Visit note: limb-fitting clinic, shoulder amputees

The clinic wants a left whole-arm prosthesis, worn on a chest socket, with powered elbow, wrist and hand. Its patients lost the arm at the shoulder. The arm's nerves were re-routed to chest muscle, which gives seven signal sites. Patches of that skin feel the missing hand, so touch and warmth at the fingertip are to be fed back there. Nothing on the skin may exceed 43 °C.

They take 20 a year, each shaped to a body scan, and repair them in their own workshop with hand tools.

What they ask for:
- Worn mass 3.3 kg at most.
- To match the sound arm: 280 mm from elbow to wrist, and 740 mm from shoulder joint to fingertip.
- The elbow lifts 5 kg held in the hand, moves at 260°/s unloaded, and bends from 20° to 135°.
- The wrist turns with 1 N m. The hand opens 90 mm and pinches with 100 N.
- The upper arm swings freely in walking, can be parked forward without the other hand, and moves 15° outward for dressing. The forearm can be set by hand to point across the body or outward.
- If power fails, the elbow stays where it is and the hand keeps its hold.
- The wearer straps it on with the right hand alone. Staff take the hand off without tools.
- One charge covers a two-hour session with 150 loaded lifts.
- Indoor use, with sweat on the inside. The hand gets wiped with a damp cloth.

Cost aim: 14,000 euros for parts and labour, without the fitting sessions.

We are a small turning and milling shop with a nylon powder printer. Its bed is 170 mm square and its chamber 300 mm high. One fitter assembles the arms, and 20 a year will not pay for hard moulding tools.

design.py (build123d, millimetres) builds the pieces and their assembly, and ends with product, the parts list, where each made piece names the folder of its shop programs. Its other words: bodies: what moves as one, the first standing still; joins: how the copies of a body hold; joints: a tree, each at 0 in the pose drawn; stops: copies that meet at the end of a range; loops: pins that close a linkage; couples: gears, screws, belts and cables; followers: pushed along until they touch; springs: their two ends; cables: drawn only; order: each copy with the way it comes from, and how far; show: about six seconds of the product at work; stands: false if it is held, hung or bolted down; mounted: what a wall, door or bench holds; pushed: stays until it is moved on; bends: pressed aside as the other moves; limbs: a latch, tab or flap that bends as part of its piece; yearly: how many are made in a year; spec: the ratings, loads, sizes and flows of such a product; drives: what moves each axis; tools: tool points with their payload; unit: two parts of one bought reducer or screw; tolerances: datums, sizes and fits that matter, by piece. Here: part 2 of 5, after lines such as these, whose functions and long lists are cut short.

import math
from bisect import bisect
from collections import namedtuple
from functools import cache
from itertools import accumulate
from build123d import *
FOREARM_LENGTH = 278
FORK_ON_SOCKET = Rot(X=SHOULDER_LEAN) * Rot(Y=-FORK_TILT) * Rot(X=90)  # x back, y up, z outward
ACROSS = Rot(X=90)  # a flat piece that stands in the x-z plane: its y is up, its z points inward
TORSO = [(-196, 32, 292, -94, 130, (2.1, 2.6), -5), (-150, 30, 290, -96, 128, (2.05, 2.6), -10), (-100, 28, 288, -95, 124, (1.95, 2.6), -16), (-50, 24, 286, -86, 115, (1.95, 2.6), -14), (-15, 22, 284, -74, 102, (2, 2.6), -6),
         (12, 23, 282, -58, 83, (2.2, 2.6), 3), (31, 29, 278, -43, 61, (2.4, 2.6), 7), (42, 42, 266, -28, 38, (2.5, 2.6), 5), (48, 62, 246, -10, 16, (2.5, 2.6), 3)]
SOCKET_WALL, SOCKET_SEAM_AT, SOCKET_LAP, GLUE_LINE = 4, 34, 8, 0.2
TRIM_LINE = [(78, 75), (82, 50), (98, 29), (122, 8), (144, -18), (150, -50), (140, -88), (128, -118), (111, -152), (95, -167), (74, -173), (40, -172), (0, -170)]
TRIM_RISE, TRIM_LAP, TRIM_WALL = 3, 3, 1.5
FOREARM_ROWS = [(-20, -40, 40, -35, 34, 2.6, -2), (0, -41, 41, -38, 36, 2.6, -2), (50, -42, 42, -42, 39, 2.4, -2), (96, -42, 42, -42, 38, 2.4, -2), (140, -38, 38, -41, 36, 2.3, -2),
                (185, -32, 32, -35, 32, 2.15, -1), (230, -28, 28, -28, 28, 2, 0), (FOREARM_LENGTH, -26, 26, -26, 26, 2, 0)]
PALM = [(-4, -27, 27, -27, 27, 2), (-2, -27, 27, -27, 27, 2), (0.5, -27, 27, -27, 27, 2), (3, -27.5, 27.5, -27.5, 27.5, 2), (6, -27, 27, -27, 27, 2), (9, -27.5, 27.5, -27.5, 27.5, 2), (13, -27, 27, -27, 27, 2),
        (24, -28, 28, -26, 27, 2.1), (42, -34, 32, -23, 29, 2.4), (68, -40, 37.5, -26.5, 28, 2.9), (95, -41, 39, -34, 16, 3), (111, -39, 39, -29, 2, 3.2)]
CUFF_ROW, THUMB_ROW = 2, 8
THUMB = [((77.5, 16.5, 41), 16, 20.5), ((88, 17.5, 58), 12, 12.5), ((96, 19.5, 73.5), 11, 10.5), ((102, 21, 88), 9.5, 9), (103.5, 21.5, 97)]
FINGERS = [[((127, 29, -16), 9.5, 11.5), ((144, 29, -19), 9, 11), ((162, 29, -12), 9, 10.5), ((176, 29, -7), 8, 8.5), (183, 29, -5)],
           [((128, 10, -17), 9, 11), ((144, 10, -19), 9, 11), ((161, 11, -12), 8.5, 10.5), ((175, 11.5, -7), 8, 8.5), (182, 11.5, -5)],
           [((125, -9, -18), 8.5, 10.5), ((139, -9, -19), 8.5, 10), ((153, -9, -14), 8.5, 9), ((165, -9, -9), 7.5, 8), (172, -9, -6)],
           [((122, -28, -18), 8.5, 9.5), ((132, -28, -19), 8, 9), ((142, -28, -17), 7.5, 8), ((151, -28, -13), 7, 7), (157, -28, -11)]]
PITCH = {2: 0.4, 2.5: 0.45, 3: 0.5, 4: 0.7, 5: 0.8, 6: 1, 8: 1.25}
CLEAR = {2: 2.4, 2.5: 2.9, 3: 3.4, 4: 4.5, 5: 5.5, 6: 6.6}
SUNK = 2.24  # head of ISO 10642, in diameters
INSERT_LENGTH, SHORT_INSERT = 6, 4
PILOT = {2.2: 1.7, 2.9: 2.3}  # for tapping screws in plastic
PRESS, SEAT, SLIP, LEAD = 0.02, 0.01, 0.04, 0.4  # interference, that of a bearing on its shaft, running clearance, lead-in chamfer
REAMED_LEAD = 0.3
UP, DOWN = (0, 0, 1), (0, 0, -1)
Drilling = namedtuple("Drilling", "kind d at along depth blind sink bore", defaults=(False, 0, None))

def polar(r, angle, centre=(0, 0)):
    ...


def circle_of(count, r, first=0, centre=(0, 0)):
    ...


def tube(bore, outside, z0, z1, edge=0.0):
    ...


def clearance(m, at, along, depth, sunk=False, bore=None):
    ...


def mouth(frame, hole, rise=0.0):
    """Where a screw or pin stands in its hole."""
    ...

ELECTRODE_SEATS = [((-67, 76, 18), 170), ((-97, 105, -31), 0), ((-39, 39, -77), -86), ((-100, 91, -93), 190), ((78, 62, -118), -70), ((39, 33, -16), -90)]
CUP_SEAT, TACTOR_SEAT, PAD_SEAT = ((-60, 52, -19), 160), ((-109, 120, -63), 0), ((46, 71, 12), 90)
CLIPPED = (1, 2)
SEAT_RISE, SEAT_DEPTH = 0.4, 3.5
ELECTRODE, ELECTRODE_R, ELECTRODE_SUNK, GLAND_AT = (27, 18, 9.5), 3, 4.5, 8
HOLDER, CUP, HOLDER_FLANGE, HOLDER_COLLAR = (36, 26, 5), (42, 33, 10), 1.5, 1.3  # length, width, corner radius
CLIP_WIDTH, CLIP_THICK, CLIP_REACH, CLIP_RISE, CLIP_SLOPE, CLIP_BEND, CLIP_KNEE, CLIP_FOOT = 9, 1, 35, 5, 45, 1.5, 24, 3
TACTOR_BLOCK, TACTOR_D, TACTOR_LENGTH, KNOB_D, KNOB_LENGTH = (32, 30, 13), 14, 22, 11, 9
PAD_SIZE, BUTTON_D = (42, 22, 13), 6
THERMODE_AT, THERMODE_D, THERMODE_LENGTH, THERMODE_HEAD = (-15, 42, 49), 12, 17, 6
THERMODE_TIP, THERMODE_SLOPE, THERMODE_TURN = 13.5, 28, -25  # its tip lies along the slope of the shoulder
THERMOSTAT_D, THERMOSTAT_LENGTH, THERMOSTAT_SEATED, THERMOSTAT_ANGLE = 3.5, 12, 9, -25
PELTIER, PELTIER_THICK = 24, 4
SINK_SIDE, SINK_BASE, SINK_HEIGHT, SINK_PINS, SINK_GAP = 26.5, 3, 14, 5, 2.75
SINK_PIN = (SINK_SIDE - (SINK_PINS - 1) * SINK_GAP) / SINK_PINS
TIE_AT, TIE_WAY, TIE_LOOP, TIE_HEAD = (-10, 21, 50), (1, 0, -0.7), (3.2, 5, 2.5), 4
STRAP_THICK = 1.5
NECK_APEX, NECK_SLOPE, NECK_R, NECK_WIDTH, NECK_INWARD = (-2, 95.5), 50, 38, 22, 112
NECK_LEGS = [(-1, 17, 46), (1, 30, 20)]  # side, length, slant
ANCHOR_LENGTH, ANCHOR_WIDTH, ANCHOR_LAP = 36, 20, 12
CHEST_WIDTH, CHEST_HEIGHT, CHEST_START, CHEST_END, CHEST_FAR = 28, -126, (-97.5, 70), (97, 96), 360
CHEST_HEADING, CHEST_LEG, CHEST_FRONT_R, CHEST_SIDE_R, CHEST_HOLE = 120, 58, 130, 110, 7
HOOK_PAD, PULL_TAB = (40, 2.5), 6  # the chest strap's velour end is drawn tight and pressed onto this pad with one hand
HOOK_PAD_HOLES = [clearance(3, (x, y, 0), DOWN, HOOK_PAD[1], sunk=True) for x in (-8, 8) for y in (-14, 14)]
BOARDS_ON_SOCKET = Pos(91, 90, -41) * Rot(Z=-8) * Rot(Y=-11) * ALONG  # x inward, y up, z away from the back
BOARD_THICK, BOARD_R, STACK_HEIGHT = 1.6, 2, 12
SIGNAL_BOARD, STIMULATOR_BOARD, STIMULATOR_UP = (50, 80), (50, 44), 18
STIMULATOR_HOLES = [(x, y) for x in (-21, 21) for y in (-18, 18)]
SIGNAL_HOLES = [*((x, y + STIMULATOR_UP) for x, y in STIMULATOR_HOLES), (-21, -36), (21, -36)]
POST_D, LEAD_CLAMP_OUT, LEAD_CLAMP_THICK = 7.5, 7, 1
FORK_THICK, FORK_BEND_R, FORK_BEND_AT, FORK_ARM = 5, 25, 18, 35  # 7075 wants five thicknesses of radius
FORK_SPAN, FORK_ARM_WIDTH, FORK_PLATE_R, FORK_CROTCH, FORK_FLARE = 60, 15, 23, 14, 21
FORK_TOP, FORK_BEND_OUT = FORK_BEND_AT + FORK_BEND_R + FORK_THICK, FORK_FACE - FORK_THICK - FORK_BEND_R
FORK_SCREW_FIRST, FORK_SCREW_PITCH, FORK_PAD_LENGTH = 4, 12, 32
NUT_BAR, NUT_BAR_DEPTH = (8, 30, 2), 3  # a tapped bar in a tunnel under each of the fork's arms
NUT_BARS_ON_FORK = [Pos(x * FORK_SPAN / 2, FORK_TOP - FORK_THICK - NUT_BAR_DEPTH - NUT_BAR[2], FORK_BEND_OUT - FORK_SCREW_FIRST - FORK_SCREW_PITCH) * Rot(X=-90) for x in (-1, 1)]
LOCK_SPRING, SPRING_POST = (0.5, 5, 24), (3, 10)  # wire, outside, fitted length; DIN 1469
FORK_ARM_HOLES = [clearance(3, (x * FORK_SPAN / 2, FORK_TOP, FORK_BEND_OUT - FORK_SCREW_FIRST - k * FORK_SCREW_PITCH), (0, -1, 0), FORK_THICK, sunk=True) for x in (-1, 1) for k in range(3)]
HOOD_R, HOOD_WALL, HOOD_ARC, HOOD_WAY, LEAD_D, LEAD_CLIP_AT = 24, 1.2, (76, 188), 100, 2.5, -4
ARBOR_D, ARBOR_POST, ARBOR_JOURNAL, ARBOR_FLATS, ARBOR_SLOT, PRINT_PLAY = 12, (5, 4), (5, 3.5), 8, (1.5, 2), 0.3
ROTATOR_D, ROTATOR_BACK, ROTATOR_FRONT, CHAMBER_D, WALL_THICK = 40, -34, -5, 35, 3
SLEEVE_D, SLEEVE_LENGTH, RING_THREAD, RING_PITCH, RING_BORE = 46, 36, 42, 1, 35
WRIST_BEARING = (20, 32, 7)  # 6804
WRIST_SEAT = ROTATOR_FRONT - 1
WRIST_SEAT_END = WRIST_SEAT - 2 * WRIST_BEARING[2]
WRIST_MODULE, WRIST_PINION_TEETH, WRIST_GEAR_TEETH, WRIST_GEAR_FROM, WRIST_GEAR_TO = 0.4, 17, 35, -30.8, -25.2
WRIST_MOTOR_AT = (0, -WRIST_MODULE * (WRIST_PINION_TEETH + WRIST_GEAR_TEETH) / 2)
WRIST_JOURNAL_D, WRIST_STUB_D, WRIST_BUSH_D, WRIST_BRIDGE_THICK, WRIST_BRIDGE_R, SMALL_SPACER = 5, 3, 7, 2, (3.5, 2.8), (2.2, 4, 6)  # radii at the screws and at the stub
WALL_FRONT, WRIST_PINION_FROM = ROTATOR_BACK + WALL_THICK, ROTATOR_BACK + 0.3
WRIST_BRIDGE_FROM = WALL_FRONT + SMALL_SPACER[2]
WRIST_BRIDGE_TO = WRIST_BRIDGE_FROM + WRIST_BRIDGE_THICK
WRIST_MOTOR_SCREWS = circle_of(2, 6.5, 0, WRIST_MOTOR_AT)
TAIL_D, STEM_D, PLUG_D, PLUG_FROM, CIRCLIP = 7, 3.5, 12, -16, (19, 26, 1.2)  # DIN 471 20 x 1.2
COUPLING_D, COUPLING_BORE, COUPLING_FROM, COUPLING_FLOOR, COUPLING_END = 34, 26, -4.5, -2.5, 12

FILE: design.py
COUPLING_PIN, COUPLING_PIN_AT, COUPLING_ANGLES, COUPLING_GROOVE = (3, 6), 7.5, (0, 80, 200), (21.5, 3.1)
RELEASE_TURN, NOTCH_R, NOTCH_WIDTH, COUPLING_MOUTH = 180, 12.25, 4, (28.4, 2.6)  # the mouth's cone presses the balls in
DETENT, DETENT_AT, DETENT_SUNK, DETENT_SEAT_D = (6, 7, 5, 1.6), 1.8, 0.5, 4.3  # body, length, ball, stroke
SEAT_ANGLES = range(20, 360, 40)
DETENT_ANGLES = SEAT_ANGLES[2::3]
# The latch is a ring that slides across the spindle. Its pin runs in the groove too, and has no notch there; its button is pressed through the glove, once the inner hand's window has come round to it
LATCH_ANGLE, LATCH_TRAVEL, LATCH_R, LATCH_WIDTH, LATCH_BUTTON, LATCH_WINDOW = 320, 1.8, 21.5, 7, 10, (16, 9)
LATCH_PIN, LATCH_SPRING, LATCH_SPRING_FROM, SPIGOT_LEAD = (3, 10), (0.4, 4, 6), COUPLING_D / 2 - 1, 1.5  # wire, outside, fitted length
GROOVE_FROM, GROOVE_TO = (COUPLING_PIN_AT + side * COUPLING_GROOVE[1] / 2 for side in (-1, 1))
WRIST_SLEEVE = [(ROTATOR_D - 2, -SLEEVE_LENGTH), (SLEEVE_D, -SLEEVE_LENGTH, 0.8), (SLEEVE_D, 0), (RING_THREAD, 0), (RING_THREAD, ROTATOR_FRONT - 1.5), (RING_THREAD - RING_PITCH, ROTATOR_FRONT - 1.5), (RING_THREAD - RING_PITCH, ROTATOR_FRONT - 4),
                (ROTATOR_D, ROTATOR_FRONT - 4, 0.3), (ROTATOR_D, ROTATOR_BACK), (ROTATOR_D - 2, ROTATOR_BACK)]
LOCK_RING = [(RING_BORE, ROTATOR_FRONT), (RING_THREAD, ROTATOR_FRONT, 0.7), (RING_THREAD, -0.5, 0.7), (RING_BORE, -0.5)]
LOCK_RING_HOLES = [Drilling("drill", 1.5, (*p, -0.5), DOWN, 2, blind=True) for p in circle_of(4, 19)]
ROTATOR_HOUSING = [(CHAMBER_D, ROTATOR_BACK, LEAD), (ROTATOR_D - 2 * SLIP, ROTATOR_BACK, 0.2), (ROTATOR_D - 2 * SLIP, ROTATOR_FRONT, LEAD), (WRIST_BEARING[1] - 3, ROTATOR_FRONT), (WRIST_BEARING[1] - 3, WRIST_SEAT),
                   (WRIST_BEARING[1] - PRESS, WRIST_SEAT), (WRIST_BEARING[1] - PRESS, WRIST_SEAT_END, LEAD), (CHAMBER_D, WRIST_SEAT_END)]
MOTOR_WALL = [(0, ROTATOR_BACK), (CHAMBER_D + 0.05, ROTATOR_BACK), (CHAMBER_D + 0.05, WALL_FRONT, LEAD), (0, WALL_FRONT)]
MOTOR_WALL_HOLES = [*(clearance(2, (*p, WALL_FRONT), DOWN, WALL_THICK) for p in WRIST_MOTOR_SCREWS), *(Drilling("ream", d, (*p, ROTATOR_BACK), UP, WALL_THICK) for d, p in ((WRIST_BUSH_D, WRIST_MOTOR_AT), (STEM_D, (0, 0))))]
WRIST_BUSH = tube(WRIST_JOURNAL_D, WRIST_BUSH_D + 0.03, ROTATOR_BACK, WALL_FRONT, 0.3)
WRIST_SCREW_HOLES = [clearance(2, (*p, WRIST_BRIDGE_TO), DOWN, WRIST_BRIDGE_THICK, sunk=True) for p in WRIST_MOTOR_SCREWS]
WRIST_BRIDGE_HOLES = [*WRIST_SCREW_HOLES, Drilling("ream", WRIST_STUB_D, (*WRIST_MOTOR_AT, WRIST_BRIDGE_FROM), UP, WRIST_BRIDGE_THICK)]
WRIST_JOURNALS = [(WRIST_JOURNAL_D - SLIP, WRIST_PINION_FROM, WRIST_GEAR_FROM), (WRIST_STUB_D - SLIP, WRIST_BRIDGE_TO, WRIST_GEAR_TO)]  # diameter, free end, shoulder
WRIST_SPINDLE = [(4, WRIST_GEAR_FROM), (TAIL_D + 0.03, WRIST_GEAR_FROM, 0.3), (TAIL_D + 0.03, WRIST_GEAR_TO), (11, WRIST_GEAR_TO), (11, WRIST_BRIDGE_TO + 0.5), (WRIST_BEARING[0] + SEAT, WRIST_BRIDGE_TO + 0.5, 0.3), (WRIST_BEARING[0] + SEAT, WRIST_SEAT_END - 1.3),
                 (CIRCLIP[0], WRIST_SEAT_END - 1.3), (CIRCLIP[0], WRIST_SEAT_END), (WRIST_BEARING[0] + SEAT, WRIST_SEAT_END), (WRIST_BEARING[0] + SEAT, WRIST_SEAT), (WRIST_BEARING[0] + 3, WRIST_SEAT), (WRIST_BEARING[0] + 3, COUPLING_FROM), (COUPLING_D, COUPLING_FROM, LEAD),
                 (COUPLING_D, COUPLING_END, LEAD), (COUPLING_MOUTH[0], COUPLING_END), (COUPLING_BORE, COUPLING_END - COUPLING_MOUTH[1]), (COUPLING_BORE, COUPLING_FLOOR), (PLUG_D, COUPLING_FLOOR, 0.3), (PLUG_D, PLUG_FROM), (4, PLUG_FROM)]
COUPLING_PIN_HOLES, DETENT_SEATS = ([Drilling(kind, d, (*polar(COUPLING_D / 2, a), z), (*polar(-1, a), 0), (COUPLING_D - COUPLING_BORE) / 2 + 0.5) for a in angles]
                                    for kind, d, z, angles in (("ream", COUPLING_PIN[0] - PRESS, COUPLING_PIN_AT, COUPLING_ANGLES), ("drill", DETENT_SEAT_D, DETENT_AT, SEAT_ANGLES)))
LATCH_PIN_HOLE, LATCH_SPRING_SEAT = (Drilling("drill", d, (*polar(COUPLING_D / 2, a), COUPLING_PIN_AT), (*polar(-1, a), 0), depth, blind)
                                     for d, a, depth, blind in ((LATCH_PIN[0] + 0.1, LATCH_ANGLE, COUPLING_PIN_HOLES[0].depth, False), (LATCH_SPRING[1] + 0.2, LATCH_ANGLE + 180, COUPLING_D / 2 - LATCH_SPRING_FROM, True)))

# ---------------------------------------------------------------- hand: x from the wrist, y out of the palm, z toward the little finger
BASE_D, BASE_BORE, BASE_FROM, BASE_TO, TONGUE_TO, TONGUE_HALF = 42, 6, COUPLING_END + 0.2, 16, 34, 12
CHEEK_THICK, BONE_THICK, LINK_THICK = 3, 4, 2.5
BONE_Z, CHEEK_GAP = -12, 10  # the plane of the thumb's root and the middle finger
MOTOR_CHEEK_Z, REAR_CHEEK_Z = BONE_Z - CHEEK_GAP / 2 - CHEEK_THICK, BONE_Z + CHEEK_GAP / 2
GRIP_MODULE, GRIP_PINION_TEETH, SECTOR_TEETH, SECTOR_THICK, SECTOR_ARC = 0.7, 17, 80, 6, (97, 154.5)
SECTOR_Z = MOTOR_CHEEK_Z - 0.3 - SECTOR_THICK
INDEX_Z = SECTOR_Z - BONE_THICK
FINGER_PIVOT, THUMB_PIVOT, PIVOT_D, PIVOT_BUSH_D, HUB_R, GRIP_TRAVEL = (86, -8), (66, 25), 5, 8, 7, 42
GRIP_MOTOR_ANGLE = 150
GRIP_MOTOR_AT = polar(GRIP_MODULE * (GRIP_PINION_TEETH + SECTOR_TEETH) / 2, GRIP_MOTOR_ANGLE, FINGER_PIVOT)
GRIP_MOTOR_D, GRIP_MOTOR_LENGTH, GRIP_SHAFT_D, GRIP_SHAFT_LENGTH = 22, 44, 5, 12
GRIP_MOTOR_SCREWS = circle_of(3, 8.5, GRIP_MOTOR_ANGLE, GRIP_MOTOR_AT)
# This pinion too runs in two bushes: one in the motor cheek, one in a bridge
GRIP_JOURNAL_D, GRIP_BUSH_D, GRIP_BRIDGE_THICK, GRIP_BRIDGE_R, BRIDGE_SPACER = 8, 10, 2.5, (4.5, 7.5), (3.2, 6, 7)  # radii at the screws and at the bush
GRIP_BRIDGE_FEET, GRIP_BRIDGE_Z = circle_of(2, 11, GRIP_MOTOR_ANGLE - 90, GRIP_MOTOR_AT), MOTOR_CHEEK_Z - BRIDGE_SPACER[2] - GRIP_BRIDGE_THICK
HEEL, HEEL_ROOT = [(7, 5), (18, 3)], ((72, -10), 4)  # the open fingers lie on this heel of the motor cheek: distances along their back, and radii
FINGER_PIN, THUMB_PIN, SECTOR_SCREW_AT, PIN_D, PIN_R = polar(11, 161, FINGER_PIVOT), polar(12.5, 16, THUMB_PIVOT), polar(10.5, 210, FINGER_PIVOT), 4, 4.5
FINGER_BONE = [(FINGER_PIVOT, HUB_R), ((110, -15), 5.5), ((144, -19), 4.5), ((160, -12.5), 3), ((172, -8), 3)]  # centres and radii along it
THUMB_BONE = [(THUMB_PIVOT, HUB_R), ((80.5, 49), 5), ((96, 72.5), 3), ((101.5, 86), 3)]
THUMB_BEND_AT, THUMB_BEND_R, THUMB_LEAN = 16, 20, 10  # it is bent toward the index finger
THUMB_ALLOWANCE = math.radians(THUMB_LEAN) * (THUMB_BEND_R + BONE_THICK / 2)
BRIDGE, BRIDGE_R = (95.5, 108), 4.5
CORE_PLAY, GLOVE_PLAY, FINGER_CORE_FROM, PALM_CREASE, THUMB_CORE_FROM, THUMB_HEADING, LEAD_CHANNEL = 0.15, 0.5, 101, (106, -12), 48, 59.5, 1.6  # the cores fill the glove's digits
CHEEK_SCREWS = [(21, -7.5), (21, 7.5), (29, 0)]
HAND_BOARD, HAND_BOARD_AT, HAND_BOARD_HOLES, BOARD_SPACER = (26, 32), 30.5, [(8, -9), (8, 9)], SMALL_SPACER[2]
HAND_PLUGS = {"coaxial": (-6, 12), "sensor": (-6, -12), "motor": (9, 0)}
TIP_SENSOR, TIP_SENSOR_AT, TIP_SENSOR_SLOPE, TIP_SENSOR_ROLL = (18, 10, 2.4), (165, 27, -0.8), 13, 16  # it faces the thumb
TIP_FOOT, TIP_WINDOW_D, TIP_PLUG_HOLE = (7, 3.5), 8, 5  # the sensor's foot stands on the core, and the glove buttons over its pad
TIP_SEAT = Pos(TIP_SENSOR_AT) * Rot(Y=-TIP_SENSOR_SLOPE) * Rot(X=TIP_SENSOR_ROLL)
INNER_SCREW_R = 25

HAND_BASE = [(BASE_BORE, COUPLING_FLOOR), (COUPLING_BORE - SLIP, COUPLING_FLOOR, SPIGOT_LEAD), (COUPLING_BORE - SLIP, GROOVE_FROM), (COUPLING_GROOVE[0], GROOVE_FROM), (COUPLING_GROOVE[0], GROOVE_TO), (COUPLING_BORE - SLIP, GROOVE_TO),
             (COUPLING_BORE - SLIP, BASE_FROM), (BASE_D, BASE_FROM, LEAD), (BASE_D, TONGUE_TO), (BASE_BORE, TONGUE_TO)]
DETENT_HOLES = [Drilling("ream", DETENT[0] - PRESS, (*polar(COUPLING_BORE / 2, a), DETENT_AT), (*polar(-1, a), 0), DETENT_SUNK + DETENT[1], blind=True) for a in DETENT_ANGLES]
TONGUE_HOLES = [Drilling("drill", 3.1, (-REAR_CHEEK_Z, y, x), (1, 0, 0), CHEEK_GAP) for x, y in CHEEK_SCREWS]
CHEEK_SCREW_HOLES = [clearance(3, (*p, MOTOR_CHEEK_Z), UP, CHEEK_THICK, sunk=True) for p in CHEEK_SCREWS]
GRIP_MOTOR_HOLES = [clearance(2, (*p, MOTOR_CHEEK_Z), UP, CHEEK_THICK, sunk=True) for p in GRIP_MOTOR_SCREWS]
MOTOR_CHEEK_HOLES = [*CHEEK_SCREW_HOLES, *GRIP_MOTOR_HOLES, *(Drilling(kind, d, (*p, MOTOR_CHEEK_Z + CHEEK_THICK), DOWN, CHEEK_THICK)
                                                             for kind, d, spots in (("tap", 3, GRIP_BRIDGE_FEET), ("ream", GRIP_BUSH_D, [GRIP_MOTOR_AT])) for p in spots)]
BRIDGE_SCREW_HOLES = [clearance(3, (*p, GRIP_BRIDGE_Z), UP, GRIP_BRIDGE_THICK, sunk=True) for p in GRIP_BRIDGE_FEET]
GRIP_BRIDGE_HOLES = [*BRIDGE_SCREW_HOLES, Drilling("ream", GRIP_BUSH_D, (*GRIP_MOTOR_AT, GRIP_BRIDGE_Z), UP, GRIP_BRIDGE_THICK)]
GRIP_BUSH = tube(GRIP_JOURNAL_D, GRIP_BUSH_D + 0.03, 0, GRIP_BRIDGE_THICK, 0.3)
GRIP_JOURNALS = [(GRIP_JOURNAL_D - SLIP, GRIP_BRIDGE_Z, GRIP_BRIDGE_Z + GRIP_BRIDGE_THICK + 0.2), (GRIP_JOURNAL_D - SLIP, MOTOR_CHEEK_Z + GRIP_BRIDGE_THICK, MOTOR_CHEEK_Z - 0.2)]
GRIP_PINION_LENGTH = GRIP_JOURNALS[1][1] - GRIP_JOURNALS[0][1]
REAR_CHEEK_HOLES = [Drilling(kind, d, (*p, REAR_CHEEK_Z + CHEEK_THICK), DOWN, CHEEK_THICK) for kind, d, spots in (("tap", 3, CHEEK_SCREWS), ("tap", 2, [(HAND_BOARD_AT + x, y) for x, y in HAND_BOARD_HOLES]), ("drill", GRIP_MOTOR_D + 0.25, [GRIP_MOTOR_AT])) for p in spots]
# Both pivots are pressed into both cheeks, so their holes are drilled and reamed through the two together, screwed to the tongue; the cheeks then stay a pair
MOTOR_CHEEK_PIVOTS, REAR_CHEEK_PIVOTS = ([Drilling("ream", PIVOT_D - PRESS, (*p, z + CHEEK_THICK), DOWN, CHEEK_THICK) for p in (FINGER_PIVOT, THUMB_PIVOT)] for z in (MOTOR_CHEEK_Z, REAR_CHEEK_Z))
BONE_FACE = BONE_Z + BONE_THICK / 2
SECTOR_SCREW_HOLES = [clearance(3, (*p, INDEX_Z), UP, BONE_THICK, sunk=True) for p in (FINGER_PIN, SECTOR_SCREW_AT)]
FINGER_HOLES = [*SECTOR_SCREW_HOLES, Drilling("drill", PIVOT_D + 0.2, (*FINGER_PIVOT, INDEX_Z), UP, BONE_THICK), Drilling("ream", PIVOT_BUSH_D, (*FINGER_PIVOT, BONE_FACE), DOWN, BONE_THICK),
                Drilling("ream", PIN_D - PRESS, (*FINGER_PIN, BONE_FACE), DOWN, BONE_THICK)]
THUMB_HOLES = [Drilling("ream", d, (*p, BONE_FACE), DOWN, BONE_THICK) for d, p in ((PIVOT_BUSH_D, THUMB_PIVOT), (PIN_D - PRESS, THUMB_PIN))]
LINK_LENGTH = math.dist(FINGER_PIN, THUMB_PIN)
LINK_HOLES = [Drilling("ream", PIN_D + 0.03, (x, 0, 0), UP, LINK_THICK) for x in (0, LINK_LENGTH)]
SECTOR_HOLES = [Drilling("ream", PIVOT_D + 0.03, (0, 0, SECTOR_THICK), DOWN, SECTOR_THICK), *(Drilling("tap", 3, (x - FINGER_PIVOT[0], y - FINGER_PIVOT[1], 0), UP, SECTOR_THICK) for x, y in (FINGER_PIN, SECTOR_SCREW_AT))]
PIVOT_BUSH = [(PIVOT_D + 0.03, 0.1 - CHEEK_GAP / 2), (PIVOT_BUSH_D + 0.03, 0.1 - CHEEK_GAP / 2, 0.3), (PIVOT_BUSH_D + 0.03, CHEEK_GAP / 2 - 0.1, 0.3), (PIVOT_D + 0.03, CHEEK_GAP / 2 - 0.1)]
THERMODE = [(0, -THERMODE_LENGTH), (THERMODE_D, -THERMODE_LENGTH), (THERMODE_D, 0), (PELTIER, 0, LEAD), (PELTIER, THERMODE_HEAD), (0, THERMODE_HEAD)]
THERMOSTAT_HOLE = Drilling("drill", THERMOSTAT_D + 0.1, (*polar(PELTIER / 2, THERMOSTAT_ANGLE), THERMODE_HEAD / 2), (*polar(-1, THERMOSTAT_ANGLE), 0), THERMOSTAT_SEATED, blind=True)
BACKLASH, HARD_PLAY, GRINDING_STOCK = 0.05, 0.08, 0.1  # the bores of the hardened pinions have more play
INNER_HAND_HOLES = [Drilling("tap", 2, (side * BASE_D / 2, 0, (BASE_FROM + BASE_TO) / 2), (-side, 0, 0), 5, blind=True) for side in (1, -1)]


# ================================================================ sculpted bodies
def superellipse(turn, power):
    return [math.copysign(abs(v) ** (2 / power), v) if abs(v) > 1e-9 else 0 for v in (math.cos(turn), math.sin(turn))]


def section(x, y0, y1, z0, z1, n, mid):
    """The outline across X at x: y0 to y1 wide at height mid, z0 to z1 high; n is its fullness above and below."""
    y, half, edges = (y0 + y1) / 2, (y1 - y0) / 2, []
    for high, power in zip((z1 - mid, z0 - mid), n):
        fine = [Vector(x, y + half * c, mid + high * s) for c, s in (superellipse(k * math.pi / 120, power) for k in range(121))]
        run = [0, *accumulate((b - a).length for a, b in zip(fine, fine[1:]))]
        spots = [(bisect(run, s := run[-1] * k / 12) - 1, s) for k in range(1, 12)]
        points = [fine[0], *(fine[i] + (fine[i + 1] - fine[i]) * ((s - run[i]) / (run[i + 1] - run[i])) for i, s in spots), fine[-1]]
        ways = [Vector(0, 0, math.copysign(run[-1] / 12, way * high)) for way in (1, -1)]
        edges.append(Edge.make_spline(points, ways, parameters=list(range(13)), scale=False))
    return Wire(edges)


def even(rows, count=22):
    """Rows at even steps, on curves that pass through the given ones and never overshoot them."""
    flat = [(*r[:5], *(r[5] if isinstance(r[5], tuple) else (r[5], r[5])), r[6]) for r in rows]
    steps = [math.hypot(b[0] - a[0], max(abs(v - u) for u, v in zip(a[1:5], b[1:5]))) for a, b in zip(flat, flat[1:])]
    rates = [[(v - u) / h for u, v in zip(a, b)] for a, b, h in zip(flat, flat[1:], steps)]
    slopes = [rates[0], *([2 * p * q / (p + q) if p * q > 0 else 0 for p, q in zip(a, b)] for a, b in zip(rates, rates[1:])), rates[-1]]
    out = []
    for i in range(count):
        s, k = i * sum(steps) / (count - 1), 0
        while k < len(steps) - 1 and s > steps[k]:
            s, k = s - steps[k], k + 1
        t, h = s / steps[k], steps[k]
        r = [(1 + 2 * t) * (1 - t) ** 2 * a + t * (1 - t) ** 2 * h * p + t * t * (3 - 2 * t) * b + t * t * (t - 1) * h * q for a, b, p, q in zip(flat[k], flat[k + 1], slopes[k], slopes[k + 1])]
        out.append((*r[:5], (r[5], r[6]), r[7]))
    return out


def body(rows, depth=0.0, at=Plane.XY):
    """A smooth solid along X through the rows, or the one that lies depth under its skin."""
    rows, inset = even(rows), []
    for k, r in enumerate(rows):
        a, b = rows[max(k - 1, 0)], rows[min(k + 1, len(rows) - 1)]
        lean = math.atan2((a[4] - a[3]) - (b[4] - b[3]), 2 * (b[0] - a[0]))
        side = depth * math.cos(lean)
        inset.append((r[0] - depth * math.sin(lean), r[1] + side, r[2] - side, r[3] + side, r[4] - side, *r[5:]))
    return Solid.make_loft([at * section(*r) for r in inset])


@cache
def torso(depth=0.0):
    return body(TORSO, depth, Plane((0, 0, 0), x_dir=(0, 0, 1), z_dir=(-1, 0, 0)))


@cache
def forearm_skin(depth=0.0):
    """It runs a little past the wrist, where the shell is cut square."""
    return body([*FOREARM_ROWS, (FOREARM_LENGTH + 5, *FOREARM_ROWS[-1][1:])], depth)


@cache
def hand_net():
    """Points on the glove and the four-sided patches between them, each under the name of its palm row or digit."""
    points, patches = [], []

    def ring(new):
        points.extend(new)
        return list(range(len(points) - len(new), len(points)))

    def band(a, b, name):
        patches.extend((name, (a[i - 1], a[i], b[i], b[i - 1])) for i in range(len(a)))

    def digit(root, rows, name):
        way_in = [sum((points[i] for i in root), Vector()) / len(root), *(Vector(r[0]) for r in rows[:-1]), Vector(rows[-1])]
        for k, (centre, wide, deep) in enumerate(rows[:-1]):
            up = (way_in[k + 2] - way_in[k]).cross(Vector(0, 1, 0)).normalized()
            turns = [2 * math.pi * i / len(root) + math.pi / 4 for i in range(len(root))]
            new = ring([Vector(centre) + Vector(0, wide * math.cos(t), 0) + up * deep * math.sin(t) for t in turns])
            band(root, new, name)
            root = new
        return root

    rings = []
    for x, y0, y1, z0, z1, n in PALM:
        spread = min(max(n - 2, 0), 1)
        turns = [s * math.radians(t + spread * d) for s, row in ((1, 1), (-1, -1)) for t, d in ((18, 2), (54, 15), (90, 0), (126, -15), (162, -2))[::row]]
        rings.append(ring([Vector(x, (y0 + y1 + (y1 - y0) * c) / 2, (z0 + z1 + (z1 - z0) * s) / 2) for c, s in (superellipse(t, n) for t in turns)]))
    for k, (a, b) in enumerate(zip(rings, rings[1:])):
        band(a, b, k)
    patches[:] = [("back" if name == THUMB_ROW + 1 and quad[1] in rings[name][6:9] else name, quad) for name, quad in patches]
    patches.extend((-1, (rings[0][j + 1], rings[0][j], rings[0][9 - j], rings[0][8 - j])) for j in range(4))
    for j, rows in enumerate(FINGERS):
        last = rings[-1]
        end = digit([last[j], last[j + 1], last[8 - j], last[9 - j]], rows, "finger")
        tip = ring([(points[i] - Vector(rows[-2][0])) * 0.55 + Vector(rows[-1]) * 0.8 + Vector(rows[-2][0]) * 0.2 for i in end])
        band(end, tip, "finger")
        patches.append(("finger", tuple(tip)))
    a, b, c = rings[THUMB_ROW:THUMB_ROW + 3]
    patches[:] = [p for p in patches if b[1] not in p[1]]
    end = digit([a[0], a[1], a[2], b[2], c[2], c[1], c[0], b[0]], THUMB, "thumb")
    points[b[1]] = Vector(THUMB[-1])
    patches.extend(("thumb", (end[i - 1], end[i], end[(i + 1) % 8], b[1])) for i in (0, 2, 4, 6))
    return [tuple(p) for p in points], patches


def blend(*weighted):
    total = sum(w for w, _ in weighted)
    return tuple(sum(w * p[i] for w, p in weighted) / total for i in range(3))


def bezier_nets(points, patches):
    """The sixteen poles of each patch of the smooth surface that passes through the points."""
    corners = [(q[i], q[(i + 1) % 4], q[(i + 2) % 4], q[i - 1]) for _, q in patches for i in range(4)]
    about = [[c for c in corners if c[0] == v] for v in range(len(points))]
    cage = points
    for _ in range(40):
        inner = {c[:2]: blend((len(about[c[0]]), cage[c[0]]), (2, cage[c[1]]), (1, cage[c[2]]), (2, cage[c[3]])) for c in corners}
        reached = [blend(*((1, inner[c[:2]]) for c in cs)) for cs in about]
        cage = [blend((1, c), (1, p), (-1, r)) for c, p, r in zip(cage, points, reached)]
    other = {(c[0], c[3]): inner[c[:2]] for c in corners}

    def rim(a, b):
        return blend((1, inner[a, b]), (1, other[a, b]))

    return [[[reached[a], rim(a, d), rim(d, a), reached[d]], [rim(a, b), inner[a, b], inner[d, a], rim(d, c)],
             [rim(b, a), inner[b, c], inner[c, d], rim(c, d)], [reached[b], rim(b, c), rim(c, b), reached[c]]] for _, (a, b, c, d) in patches]


def sides(net):
    return [[r[0] for r in net], net[3], [r[3] for r in net[::-1]], net[0][::-1]]


@cache
def hand_nets(depth):
    """The glove's surface, or the one that lies depth under it."""
    points, patches = hand_net()
    if depth:
        normals = [Vector() for _ in points]
        for (_, quad), net in zip(patches, hand_nets(0)):
            edges = sides(net)
            for i, v in enumerate(quad):
                normals[v] += (Vector(edges[i][1]) - Vector(edges[i][0])).cross(Vector(edges[i - 1][2]) - Vector(edges[i][0])).normalized()
        points = [tuple(Vector(p) - n.normalized() * depth) for p, n in zip(points, normals)]
        points = [(q[0] if q[0] < PALM[THUMB_ROW - 1][0] else p[0], *p[1:]) for p, q in zip(points, hand_net()[0])]
        points = [(p[0] - depth * (q[0] == PALM[-1][0] and abs(q[1]) < 30), *p[1:]) for p, q in zip(points, hand_net()[0])]  # keeps the wall between the fingers
    cuff = PALM[CUFF_ROW][0]
    return [[[(cuff if abs(x - cuff) < 0.1 else x, y, z) for x, y, z in row] for row in net] for net in bezier_nets(points, patches)]


def hand_layer(outer, inner, names):
    """The wall between two depths under the glove's surface, over the patches of those names; without inner, all that it encloses."""
    chosen = [k for k, (name, _) in enumerate(hand_net()[1]) if name in names]
    quads = {k: hand_net()[1][k][1] for k in chosen}
    edges = {(q[i], q[(i + 1) % 4]): (k, i) for k, q in quads.items() for i in range(4)}
    rims = [place for (a, b), place in edges.items() if (b, a) not in edges]
    faces = [Face.make_bezier_surface(hand_nets(depth)[k]) for depth in (outer, inner) if depth is not None for k in chosen]
    if inner is None:
        faces.append(Face(Wire([Edge.make_bezier(*sides(hand_nets(outer)[k])[i]) for k, i in rims])))
    else:
        faces += [Face.make_bezier_surface([sides(hand_nets(depth)[k])[i] for depth in (outer, inner)]) for k, i in rims]
    return Solid(Shell(faces))


GLOVE_PATCHES = [*range(CUFF_ROW, len(PALM)), "back", "finger", "thumb"]


# ================================================================ features that many pieces share
BELOW, ABOVE = (Align.CENTER, Align.CENTER, Align.MAX), (Align.CENTER, Align.CENTER, Align.MIN)


def chamfered(profile):
    """The corners (diameter, z) of a turned profile; a third number chamfers that corner."""
    corners = []
    for before, here, after in zip(profile[-1:] + profile[:-1], profile, profile[1:] + profile[:1]):
        spot = Vector(here[0] / 2, here[1])
        ways = [(Vector(p[0] / 2, p[1]) - spot).normalized() * here[2] for p in (before, after)] if len(here) > 2 else [Vector()]
        corners += [(2 * (spot + way).X, (spot + way).Y) for way in ways]
    return corners


def half_section(profile):
    return Face(Wire.make_polygon([(d / 2, 0, z) for d, z in chamfered(profile)]))


def pilot_depth(hole):
    """How deep the drill goes at its full size."""
    return hole.depth + (2.5 * PITCH[hole.d] if hole.kind == "tap" else 0.5 if hole.kind == "ream" else 0) * hole.blind


def pilot_d(hole):
    return round(hole.d - PITCH[hole.d], 2) if hole.kind == "tap" else (round(hole.d - 0.2, 1) if hole.d < 13 else hole.d - 0.25) if hole.kind == "ream" else hole.d


def sink_d(hole):
    """The countersink, or the lead-in of a reamed hole."""
    return hole.sink or round(hole.d + 2 * REAMED_LEAD, 1) * (hole.kind == "ream")


def drill(holes):
    """Cuts holes into the piece that is being built."""
    for hole in holes:
        top = hole.bore[0] if hole.bore else sink_d(hole) or hole.d
        profile = [(0, 0), (top, 0), *([(top, -hole.bore[1]), (hole.d, -hole.bore[1])] if hole.bore else [(hole.d, (hole.d - top) / 2)] if sink_d(hole) else []), (hole.d, -hole.depth)]
        if hole.blind and hole.kind != "drill":
            profile += [(pilot_d(hole), -hole.depth), (pilot_d(hole), -pilot_depth(hole))]
        profile.append((0, -pilot_depth(hole) - 0.3 * pilot_d(hole) * hole.blind))
        add(Solid.revolve(half_section(profile), 360, Axis.Z).moved(Location(Plane(hole.at, z_dir=-Vector(hole.along)))), mode=Mode.SUBTRACT)


def turned(profile, holes=()):
    with BuildPart() as piece:
        revolve(half_section(profile), Axis.Z)
        drill(holes)
    return piece.part


def lead_in(d, z):
    """Chamfers the mouth of a seat on the axis of the piece that is being built."""
    add(Solid.make_cone(d / 2 - LEAD, d / 2 + LEAD, 2 * LEAD, Plane.XY.offset(z - 2 * LEAD)), mode=Mode.SUBTRACT)


def strip(circles, z=0.0):
    """A chain of circles (centre, radius), each joined to the next by tangents."""
    with BuildSketch(Plane.XY.offset(z)) as outline:
        for (a, ra), (b, rb) in zip(circles, circles[1:]):
            heading, spread = math.degrees(math.atan2(b[1] - a[1], b[0] - a[0])), math.degrees(math.acos((ra - rb) / math.dist(a, b)))
            with BuildLine():
                ThreePointArc(polar(ra, heading + spread, a), polar(-ra, heading, a), polar(ra, heading - spread, a))
                Line(polar(ra, heading - spread, a), polar(rb, heading - spread, b))
                ThreePointArc(polar(rb, heading - spread, b), polar(rb, heading, b), polar(rb, heading + spread, b))
                Line(polar(rb, heading + spread, b), polar(ra, heading + spread, a))
            make_face()
    return outline.sketch


def belt_round(circles, z=0.0):
    """The outline that a cord takes round circles (centre, radius) listed counter-clockwise; one with a negative radius presses on it from outside."""
    pairs = list(zip(circles, circles[1:] + circles[:1]))
    normals = [math.degrees(math.atan2(b[1] - a[1], b[0] - a[0]) - math.acos((ra - rb) / math.dist(a, b))) for (a, ra), (b, rb) in pairs]
    with BuildSketch(Plane.XY.offset(z)) as outline:
        with BuildLine():
            for ((a, ra), (b, rb)), before, turn in zip(pairs, normals[-1:] + normals[:-1], normals):
                ThreePointArc(polar(ra, before, a), polar(ra, before + (turn - before) % math.copysign(360, ra) / 2, a), polar(ra, turn, a))
                Line(polar(ra, turn, a), polar(rb, turn, b))
        make_face()
    return outline.sketch


def gear_outline(module, teeth, z=0.0):
    """Involute teeth of 20 degrees; the first stands on +x."""
    pitch_r, pressure = module * teeth / 2, math.radians(20)
    base, root, tip = pitch_r * math.cos(pressure), pitch_r - 1.25 * module, pitch_r + module

    def half(r):
        roll = math.acos(min(base / r, 1))
        return math.degrees((math.pi * module / 2 - BACKLASH) / (2 * pitch_r) + math.tan(pressure) - pressure - math.tan(roll) + roll)

    low, step = max(base, root), 360 / teeth
    flank = (low, (2 * low + tip) / 3, tip)
    with BuildSketch(Plane.XY.offset(z)) as outline:
        with BuildLine():
            for turn in (k * step for k in range(teeth)):
                for side in (-1, 1):
                    ThreePointArc(*(polar(r, turn + side * half(r)) for r in flank))
                    if low > root:
                        Line(polar(root, turn + side * half(low)), polar(low, turn + side * half(low)))
                ThreePointArc(polar(tip, turn - half(tip)), polar(tip, turn), polar(tip, turn + half(tip)))
                ThreePointArc(polar(root, turn + half(low)), polar(root, turn + step / 2), polar(root, turn + step - half(low)))
        make_face()
    return outline.sketch


def meshed(toward, wheel_teeth, pinion_teeth):
    """The turn that puts a pinion, which lies that way from its wheel, into mesh."""
    return toward + 180 + (toward * wheel_teeth + 180) / pinion_teeth


# ================================================================ standard parts
def keyed_screw(profile, top, key):
    with BuildPart() as screw:
        revolve(half_section(profile), Axis.Z)
        with BuildSketch(Plane.XY.offset(top)):
            RegularPolygon(key / 2, 6, major_radius=False)
        extrude(amount=-0.55 * key, mode=Mode.SUBTRACT)
    return screw.part


@cache
def cap_screw(m, length):
    head, key = {2: (3.8, 1.5), 3: (5.5, 2.5), 4: (7, 3), 5: (8.5, 4)}[m]
    return keyed_screw([(0, -length), (m, -length, 0.12 * m), (m, 0), (head, 0), (head, m, 0.08 * m), (0, m)], m, key)


@cache
def button_screw(m, length):
    head, high = 1.9 * m, 0.55 * m
    return keyed_screw([(0, -length), (m, -length, 0.12 * m), (m, 0), (head, 0), (head, 0.15 * high), (0.9 * head, 0.4 * high), (0.7 * head, 0.75 * high), (0.42 * head, high), (0, high)], high, 0.625 * m)


@cache
def sunk_screw(m, length):
    return keyed_screw([(0, -length), (m, -length, 0.1 * m), (m, (m - SUNK * m) / 2), (SUNK * m, 0), (0, 0)], 0, 0.625 * m)


@cache
def set_screw(m, length):
    return keyed_screw([(0, -length), (m, -length, 0.12 * m), (m, 0), (0, 0)], 0, m / 2)


@cache
def tapping_screw(d, length):
    head, high = 1.9 * d, 0.83 * d
    with BuildPart() as screw:
        revolve(half_section([(0, -length), (0.2 * d, -length), (d, 0.8 * d - length), (d, 0), (head, 0), (head, high, 0.3 * d), (0, high)]), Axis.Z)
        with Locations((0, 0, high)):
            Box(d, 0.25 * d, d, mode=Mode.SUBTRACT)
            Box(0.25 * d, d, d, mode=Mode.SUBTRACT)
    return screw.part


@cache
def ball_plunger(m, length, ball, proud):
    with BuildPart() as plunger:
        add(set_screw(m, length))
        with Locations((0, 0, ball / 2 - length - proud)):
            Sphere(ball / 2, rotation=(0, 0, 20))
    return plunger.part


def make_spring_post():
    """Its neck takes the spring's hook."""
    d, length = SPRING_POST
    return turned([(0, 0), (d, 0, 0.3), (d, 1.3), (d - 1, 1.8), (d - 1, 2.8), (d, 3.3), (d, length, 0.3), (0, length)])


@cache
def dowel(d, length):
    return turned(tube(0, d, 0, length, 0.1 * d))


@cache
def ring(bore, outside, length):
    return turned(tube(bore, outside, 0, length))


def snap_ring(bore, outside, thick, gap=3):
    with BuildPart() as clip:
        add(ring(bore, outside, thick))
        Box(outside, gap, thick, align=(Align.MIN, Align.CENTER, Align.MIN), mode=Mode.SUBTRACT)
    return clip.part


@cache
def threaded_insert(m, length=INSERT_LENGTH):
    return turned(tube(m, m + 1, -length, 0))


@cache
def inner_ring(bore, outside, width):
    return turned(tube(bore, bore + 0.32 * (outside - bore), 0, width))


@cache
def outer_ring(bore, outside, width):
    """With its seals."""
    seal, land = bore + 0.32 * (outside - bore) + 0.1, outside - 0.32 * (outside - bore)
    return turned([(seal, 0.3), (land, 0.3), (land, 0), (outside, 0), (outside, width), (land, width), (land, width - 0.3), (seal, width - 0.3)])


@cache
def hex_post(across, length, m, stud=0):
    """A nut, or with a stud a board spacer."""
    with BuildPart() as post:
        with BuildSketch():
            RegularPolygon(across / 2, 6, major_radius=False)
        extrude(amount=length)
        with Locations((0, 0, length)):
            Cylinder(m / 2, min(length, 7), align=BELOW, mode=Mode.SUBTRACT)
        if stud:
            Cylinder(m / 2, stud, align=BELOW)
    return post.part


def bare_board(size, holes, d):
    with BuildPart() as board:
        with BuildSketch():
            RectangleRounded(*size, BOARD_R)
            with Locations(*holes):
                Circle(d / 2, mode=Mode.SUBTRACT)
        extrude(amount=BOARD_THICK)
    return board.part


# ================================================================ socket
def skin_at(point):
    """The nearest point on the socket's skin, and the normal there."""
    skin = min(torso().faces(), key=lambda face: face.distance_to(point))
    nearest = skin.closest_points(point)[0]
    return nearest, skin.normal_at(nearest)

def seat(point, turn):
    """The frame of a fitting on the socket's skin: z along the normal, x level before it is turned."""
    nearest, normal = skin_at(point)
    return Location(Plane(nearest + normal * SEAT_RISE, x_dir=Vector(UP).cross(normal), z_dir=normal)) * Rot(Z=turn)


@cache
def seats():
    return [seat(*s) for s in (*ELECTRODE_SEATS, CUP_SEAT, TACTOR_SEAT, PAD_SEAT)]


def neck_leg(side):
    """Where the neck strap leaves its arch, on its outer face: x runs down the leg."""
    return Pos(NECK_APEX[0], NECK_INWARD, NECK_APEX[1]) * Rot(Y=side * NECK_SLOPE) * Pos(side * NECK_R * math.tan(math.radians(NECK_SLOPE)), 0, 0) * Rot(Z=90 - 90 * side)


def anchor_seats():
    """The screw of each strap anchor, which lies on the strap's end: x runs away from the strap."""
    return [neck_leg(side) * Rot(Z=-side * slant) * Pos(length / math.cos(math.radians(slant)) + ANCHOR_LENGTH - ANCHOR_LAP - 6, 0, 0) for side, length, slant in NECK_LEGS]


def chest_path():
    """The inner face of the chest strap from front to back: ("line", length) or ("arc", radius, degrees), all turning right."""
    x, y = polar(CHEST_LEG, CHEST_HEADING, CHEST_START)
    x, y = polar(CHEST_FRONT_R, 180, polar(CHEST_FRONT_R, CHEST_HEADING - 90, (x, y)))
    return [("line", CHEST_LEG), ("arc", CHEST_FRONT_R, CHEST_HEADING - 90), ("line", CHEST_FAR - CHEST_SIDE_R - y), ("arc", CHEST_SIDE_R, 90), ("line", CHEST_END[0] - x - 2 * CHEST_SIDE_R), ("arc", CHEST_SIDE_R, 90),
            ("line", CHEST_FAR - CHEST_SIDE_R - CHEST_END[1])]


def chest_seats():
    """The middle of the hook pad in front, and of the two screws behind."""
    ends = ((polar(PULL_TAB + HOOK_PAD[0] / 2, CHEST_HEADING, CHEST_START), CHEST_HEADING + 90), (polar(CHEST_HOLE, 90, CHEST_END), 0))
    return [Location(Plane((*spot, CHEST_HEIGHT), x_dir=UP, z_dir=(*polar(1, normal), 0))) for spot, normal in ends]


def strap_screws():
    return [*anchor_seats(), *(chest_seats()[1] * Pos(x, 0, 0) for x in (-CHEST_WIDTH / 4, CHEST_WIDTH / 4))]


def trim_prism():
    """All that lies on the socket's side of the trim line."""
    points = [Vector(0, *p) for p in TRIM_LINE]
    edge, way = Edge.make_spline(points), Vector(1, 0, math.tan(math.radians(TRIM_RISE)))
    corners = [points[-1], Vector(0, -10, 90), points[0]]
    return Solid.extrude(Face(Wire([edge, *(Edge.make_line(a, b) for a, b in zip(corners, corners[1:]))])).moved(Pos(way * -160)), way * 320)


@cache
def socket_body():
    """Shaped on a scan of the wearer, with a land for each fitting."""
    *electrodes, cup, tactor, pad = seats()
    clip_feet = [electrodes[k] * Pos(CLIP_REACH, 0, CLIP_FOOT) for k in CLIPPED]
    fork_screws = [mouth(FORK_ON_SOCKET, hole, -FORK_THICK) for hole in FORK_ARM_HOLES]
    posts = [BOARDS_ON_SOCKET * Pos(*p) for p in SIGNAL_HOLES]
    with BuildPart() as socket:
        add(torso() & trim_prism())
        for at, (length, width, corner), depth in socket_pads(electrodes, cup, tactor, pad, clip_feet, posts):
            with BuildSketch(at):
                RectangleRounded(length, width, corner)
            extrude(amount=-depth)
        with BuildSketch(pad):
            SlotOverall(PAD_SIZE[0] + 5, PAD_SIZE[1] + 4)
        extrude(amount=3, mode=Mode.SUBTRACT)
        add(torso(SOCKET_WALL), mode=Mode.SUBTRACT)
        with BuildSketch(*electrodes, cup):
            RectangleRounded(ELECTRODE[0] + 2 * HOLDER_COLLAR + 0.4, ELECTRODE[1] + 2 * HOLDER_COLLAR + 0.4, ELECTRODE_R + HOLDER_COLLAR)
        extrude(amount=10, both=True, mode=Mode.SUBTRACT)
        with Locations(*fork_screws):
            Cylinder(CLEAR[3] / 2, NUT_BAR_DEPTH + NUT_BAR[2] + 0.7, align=BELOW, mode=Mode.SUBTRACT)
        with Locations(*(FORK_ON_SOCKET * at * Pos(0, NUT_BAR[1] / 2, -0.2) for at in NUT_BARS_ON_FORK)):
            Box(NUT_BAR[0] + 0.4, FORK_PAD_LENGTH, NUT_BAR[2] + 0.2, align=(Align.CENTER, Align.MAX, Align.MIN), mode=Mode.SUBTRACT)
        with Locations(*posts):
            Cylinder(2, INSERT_LENGTH + 1, align=BELOW, mode=Mode.SUBTRACT)
        with BuildSketch(chest_seats()[0]):
            RectangleRounded(CHEST_WIDTH + 2 * PRINT_PLAY, HOOK_PAD[0] + 2 * PRINT_PLAY, 2)
        extrude(amount=-HOOK_PAD[1], mode=Mode.SUBTRACT)
        with Locations(*(mouth(chest_seats()[0], hole) for hole in HOOK_PAD_HOLES)):
            Cylinder(2, 14, align=BELOW, mode=Mode.SUBTRACT)
        with Locations(*clip_feet, *strap_screws()):
            Cylinder(PILOT[2.9] / 2, 14, align=BELOW, mode=Mode.SUBTRACT)
        with Locations(tactor, Pos(THERMODE_AT)):
            Cylinder(THERMODE_D / 2 + 0.15, 24, align=BELOW, mode=Mode.SUBTRACT)
    return socket.part


def socket_parting(play=0.0):
    """All in front of the seam, and the inner half of the wall for a lap behind it."""
    front, lap = (Solid.make_box(200 + SOCKET_SEAM_AT + reach, 300, 400, Plane((-200, -50, -250))) for reach in (0, SOCKET_LAP + play))
    return front + (lap & torso(SOCKET_WALL / 2 - play))


def make_socket_front():
    with BuildPart() as half:
        add(socket_body())
        add(socket_parting(), mode=Mode.INTERSECT)
    return half.part


def make_socket_back():
    with BuildPart() as half:
        add(socket_body())
        add(socket_parting(GLUE_LINE), mode=Mode.SUBTRACT)
    return half.part


def socket_pads(electrodes, cup, tactor, pad, clip_feet, posts):
    """Flat lands for the fittings: where, outline, depth."""
    return [*((at, HOLDER, 7) for at in electrodes), (cup, CUP, 8), (tactor, (*TACTOR_BLOCK[:2], 2), 6), (pad, (*PAD_SIZE[:2], PAD_SIZE[1] / 2 - 1), 9), *((at, (9, 9, 4), 15) for at in (*clip_feet, *anchor_seats())),
            (chest_seats()[0] * Pos(0, 0, -HOOK_PAD[1]), (CHEST_WIDTH, HOOK_PAD[0], 2), 15), (chest_seats()[1], (CHEST_WIDTH, 2 * CHEST_HOLE, 2), 15),
            *((at, (POST_D, POST_D, POST_D / 2 - 0.5), 30) for at in posts), (Pos(THERMODE_AT), (19, 19, 9), 18),
            *((FORK_ON_SOCKET * Pos(x * FORK_SPAN / 2, FORK_TOP - FORK_THICK, FORK_BEND_OUT - FORK_SCREW_FIRST - FORK_SCREW_PITCH) * Rot(X=-90), (FORK_ARM_WIDTH - 1, FORK_PAD_LENGTH, 2), 28) for x in (-1, 1))]


def make_edge_trim():
    """U-profile of rubber round the socket's rim; its ends meet at the back."""
    outside, inside = ((torso(depth) & trim_prism()).faces().filter_by(GeomType.EXTRUSION)[0].outer_wire() for depth in (0, SOCKET_WALL))
    butt, sections = max(range(100), key=lambda k: (outside @ (k / 100)).X) / 100, []
    for share in ((butt + 0.0003 + 0.9994 * k / 64) % 1 for k in range(65)):
        point = outside @ share
        inward, normal = inside.closest_points(point)[0] - point, skin_at(point)[1]
        off = (outside % share).cross(normal).normalized()
        off *= math.copysign(1, off.dot(point - Vector(0, 30, -50)))
        across, wall, lap, play = normal * inward.dot(normal) + off * inward.dot(off), normal * TRIM_WALL, off * TRIM_LAP, normal * 0.05
        corners = [play, play - lap, wall - lap, wall + lap / 2, lap, across + lap, across - wall + lap / 2, across - wall - lap, across - play - lap, across - play]
        sections.append(Wire.make_polygon([point + corner for corner in corners]))
    with BuildPart() as trim:
        add(Solid.make_loft(sections))
    return trim.part


def holder_body(size):
    with BuildPart() as holder:
        with BuildSketch():
            RectangleRounded(*size)
        extrude(amount=HOLDER_FLANGE)
        with BuildSketch(Plane.XY.offset(HOLDER_FLANGE)):
            RectangleRounded(size[0] - 2, size[1] - 2, size[2] - 0.5)
        with BuildSketch(Plane.XY.offset(ELECTRODE[2] - ELECTRODE_SUNK - 1)):
            RectangleRounded(size[0] - 6, size[1] - 5, size[2] - 1)
        loft()
        with BuildSketch():
            RectangleRounded(ELECTRODE[0] + 2 * HOLDER_COLLAR, ELECTRODE[1] + 2 * HOLDER_COLLAR, ELECTRODE_R + HOLDER_COLLAR)
        extrude(amount=-SEAT_DEPTH)
        with BuildSketch():
            RectangleRounded(ELECTRODE[0] + 0.2, ELECTRODE[1] + 0.2, ELECTRODE_R)
        extrude(amount=ELECTRODE[2], both=True, mode=Mode.SUBTRACT)
    return holder.part


def make_electrode_holder():
    return holder_body(HOLDER)


def make_electrode_cup():
    return holder_body(CUP)


def make_electrode():
    """Three skin contacts underneath; gain trimmer and cable gland on its back."""
    back = ELECTRODE[2] - ELECTRODE_SUNK
    with BuildPart() as electrode:
        with BuildSketch(Plane.XY.offset(-ELECTRODE_SUNK)):
            RectangleRounded(*ELECTRODE[:2], ELECTRODE_R)
        extrude(amount=ELECTRODE[2])
        chamfer(electrode.edges().group_by(Axis.Z)[-1], 0.8)
        with Locations((0, 0, -ELECTRODE_SUNK)), GridLocations(9, 1, 3, 1):
            Box(5, 12, 0.8, align=BELOW)
        with Locations((-GLAND_AT, 0, back)):
            Cylinder(2, 1, align=ABOVE)
        with Locations((GLAND_AT, 0, back)):
            Cylinder(2, 0.6, align=BELOW, mode=Mode.SUBTRACT)
    return electrode.part


def clip_run():
    """The slanted length of the clip's crank between its two bends, and how much of each flat a bend takes."""
    slope = math.radians(CLIP_SLOPE)
    middle = CLIP_BEND + CLIP_THICK / 2
    return CLIP_RISE / math.sin(slope) - 2 * middle * math.tan(slope / 2), middle * math.tan(slope / 2)


def make_electrode_clip():
    rise = CLIP_RISE + CLIP_THICK / 2
    knee = CLIP_KNEE + 2
    with BuildPart() as clip:
        with BuildSketch(Plane.XZ):
            with BuildLine():
                FilletPolyline((CLIP_REACH + CLIP_WIDTH, CLIP_THICK / 2), (knee, CLIP_THICK / 2), (knee - CLIP_RISE / math.tan(math.radians(CLIP_SLOPE)), rise), (-CLIP_WIDTH, rise), radius=CLIP_BEND + CLIP_THICK / 2)
                offset(amount=CLIP_THICK / 2)
            make_face()
        extrude(amount=CLIP_WIDTH, both=True)
        with BuildSketch():
            with Locations((CLIP_REACH / 2, 0)):
                SlotCenterToCenter(CLIP_REACH, CLIP_WIDTH)
            with Locations((0, 0), (CLIP_REACH, 0)):
                Circle(1.6, mode=Mode.SUBTRACT)
        extrude(amount=2 * rise, both=True, mode=Mode.INTERSECT)
    return clip.part


def make_stimulator_block():
    with BuildPart() as block:
        with BuildSketch():
            RectangleRounded(*TACTOR_BLOCK[:2], 2)
        with BuildSketch(Plane.XY.offset(TACTOR_BLOCK[2])):
            RectangleRounded(TACTOR_BLOCK[0] - 9, TACTOR_BLOCK[1] - 3, 2)
        loft()
        Cylinder(TACTOR_D / 2 + 0.1, TACTOR_BLOCK[2], align=ABOVE, mode=Mode.SUBTRACT)
    return block.part


def make_tactor():
    """Its pusher reaches the skin through the socket."""
    return turned([(0, -6), (8, -6, 1), (8, 0), (TACTOR_D, 0), (TACTOR_D, TACTOR_LENGTH + 2, 0.8), (0, TACTOR_LENGTH + 2)])


def make_tactor_knob():
    return turned([(0, 0), (KNOB_D, 0), (KNOB_D, KNOB_LENGTH / 2, 0.8), (KNOB_D - 4, KNOB_LENGTH / 2), (KNOB_D - 4, KNOB_LENGTH, 1.5), (0, KNOB_LENGTH)])


def make_switch_pad():
    length, width, high = PAD_SIZE
    with BuildPart() as pad:
        for z, grow in ((0, 0), (high / 2, 1), (high, -5)):
            with BuildSketch(Plane.XY.offset(z)):
                Ellipse(length / 2 + 1.5 * grow, width / 2 + grow)
        loft()
        with Locations((0, 0, high)):
            Cylinder(BUTTON_D / 2 + 0.1, 8, align=BELOW, mode=Mode.SUBTRACT)
        drill([Drilling("drill", 3, (0, 0, high / 2 + 0.5), (-1, 0, 0), length)])  # for the button's leads
    return pad.part


def make_thermode():
    with BuildPart() as thermode:
        revolve(half_section(THERMODE), Axis.Z)
        split(bisect_by=Plane(Pos(0, 0, -THERMODE_TIP) * Rot(X=THERMODE_SLOPE)))
        drill([THERMOSTAT_HOLE])
    return thermode.part


def make_peltier():
    with BuildPart() as peltier:
        Box(PELTIER, PELTIER, PELTIER_THICK, align=ABOVE)
        with Locations(*(Rot(Z=a) * Pos(k * 2.4, PELTIER / 2, PELTIER_THICK / 2) for a in (0, 90, 180, 270) for k in range(-4, 5))):
            Box(1, 2, PELTIER_THICK - 1.6, mode=Mode.SUBTRACT)
    return peltier.part


def make_heat_sink():
    with BuildPart() as sink:
        Box(SINK_SIDE, SINK_SIDE, SINK_BASE, align=ABOVE)
        with GridLocations(SINK_PIN + SINK_GAP, SINK_PIN + SINK_GAP, SINK_PINS, SINK_PINS):
            Box(SINK_PIN, SINK_PIN, SINK_HEIGHT, align=ABOVE)
    return sink.part


def make_cable_tie():
    bore, outside, width = TIE_LOOP
    with BuildPart() as tie:
        Cylinder(outside / 2, width)
        with Locations((bore / 2 + 0.3, 0, 0)):
            Box(TIE_HEAD, TIE_HEAD, TIE_HEAD, align=(Align.MIN, Align.CENTER, Align.CENTER))
        Cylinder(bore / 2, width, mode=Mode.SUBTRACT)
    return tie.part


def neck_leg_outline(side, length, slant):
    """A leg of the neck strap from where the arch ends, cut square across its run."""
    run = length / math.cos(math.radians(slant))
    half = NECK_WIDTH / 2 * math.cos(math.radians(slant))
    end = polar(run, -side * slant)
    return [(0, -NECK_WIDTH / 2), polar(half, -side * slant - 90, end), polar(half, -side * slant + 90, end), (0, NECK_WIDTH / 2)]


def make_neck_strap():
    centre = (NECK_APEX[0], NECK_INWARD, NECK_APEX[1] - NECK_R / math.cos(math.radians(NECK_SLOPE)))
    with BuildPart() as strap:
        with BuildSketch(Plane(neck_leg(-1) * Pos(0, 0, -STRAP_THICK / 2) * Rot(Y=90))):
            Rectangle(STRAP_THICK, NECK_WIDTH)
        revolve(axis=Axis(centre, (0, 1, 0)), revolution_arc=2 * NECK_SLOPE)
        for leg in NECK_LEGS:
            with BuildSketch(neck_leg(leg[0])):
                Polygon(*neck_leg_outline(*leg), align=None)
            extrude(amount=-STRAP_THICK)
    return strap.part


def anchor_outline():
    """Its screw hole lies at the origin."""
    with BuildSketch() as outline:
        with BuildLine():
            Polyline((0, 6), (-12, ANCHOR_WIDTH / 2), (6 - ANCHOR_LENGTH, ANCHOR_WIDTH / 2), (6 - ANCHOR_LENGTH, -ANCHOR_WIDTH / 2), (-12, -ANCHOR_WIDTH / 2), (0, -6))
            ThreePointArc((0, -6), (6, 0), (0, 6))
        make_face()
        fillet(outline.vertices().group_by(Axis.X)[0], 2)
        Circle(1.6, mode=Mode.SUBTRACT)
    return outline.sketch


def make_strap_anchor():
    with BuildPart() as anchor:
        extrude(anchor_outline(), STRAP_THICK)
    return anchor.part


def make_chest_strap():
    spot, heading = CHEST_START, CHEST_HEADING
    with BuildPart() as strap:
        for kind, size, *turn in chest_path():
            with BuildSketch(Plane((*polar(STRAP_THICK / 2, heading + 90, spot), CHEST_HEIGHT), x_dir=UP, z_dir=(*polar(1, heading), 0))):
                Rectangle(CHEST_WIDTH, STRAP_THICK)
            if kind == "line":
                extrude(amount=size)
                spot = polar(size, heading, spot)
            else:
                centre, heading = polar(size, heading - 90, spot), heading - turn[0]
                revolve(axis=Axis((*centre, 0), DOWN), revolution_arc=turn[0])
                spot = polar(size, heading + 90, centre)
        with Locations(*strap_screws()[2:]):
            Cylinder(1.6, 4 * STRAP_THICK, mode=Mode.SUBTRACT)
    return strap.part


def make_hook_pad():
    with BuildPart() as pad:
        with BuildSketch():
            RectangleRounded(CHEST_WIDTH, HOOK_PAD[0], 2)
        extrude(amount=-HOOK_PAD[1])
        drill(HOOK_PAD_HOLES)
    return pad.part


def make_lead_clamp():
    with BuildPart() as clamp:
        with BuildSketch():
            with Locations((3.5 - LEAD_CLAMP_OUT / 2 - 1.75, 0)):
                Rectangle(LEAD_CLAMP_OUT + 3.5, 7)
            Circle(1.6, mode=Mode.SUBTRACT)
        extrude(amount=2 * LEAD_CLAMP_THICK)
        with Locations(Pos(-LEAD_CLAMP_OUT, 0, LEAD_D / 2 + LEAD_CLAMP_THICK) * ACROSS):
            Cylinder(LEAD_D / 2 + LEAD_CLAMP_THICK, 7)
            Cylinder(LEAD_D / 2, 7, mode=Mode.SUBTRACT)
    return clamp.part


def make_signal_board():
    return bare_board(SIGNAL_BOARD, SIGNAL_HOLES, 3.2)


def make_stimulator_board():
    return bare_board(STIMULATOR_BOARD, STIMULATOR_HOLES, 3.2)
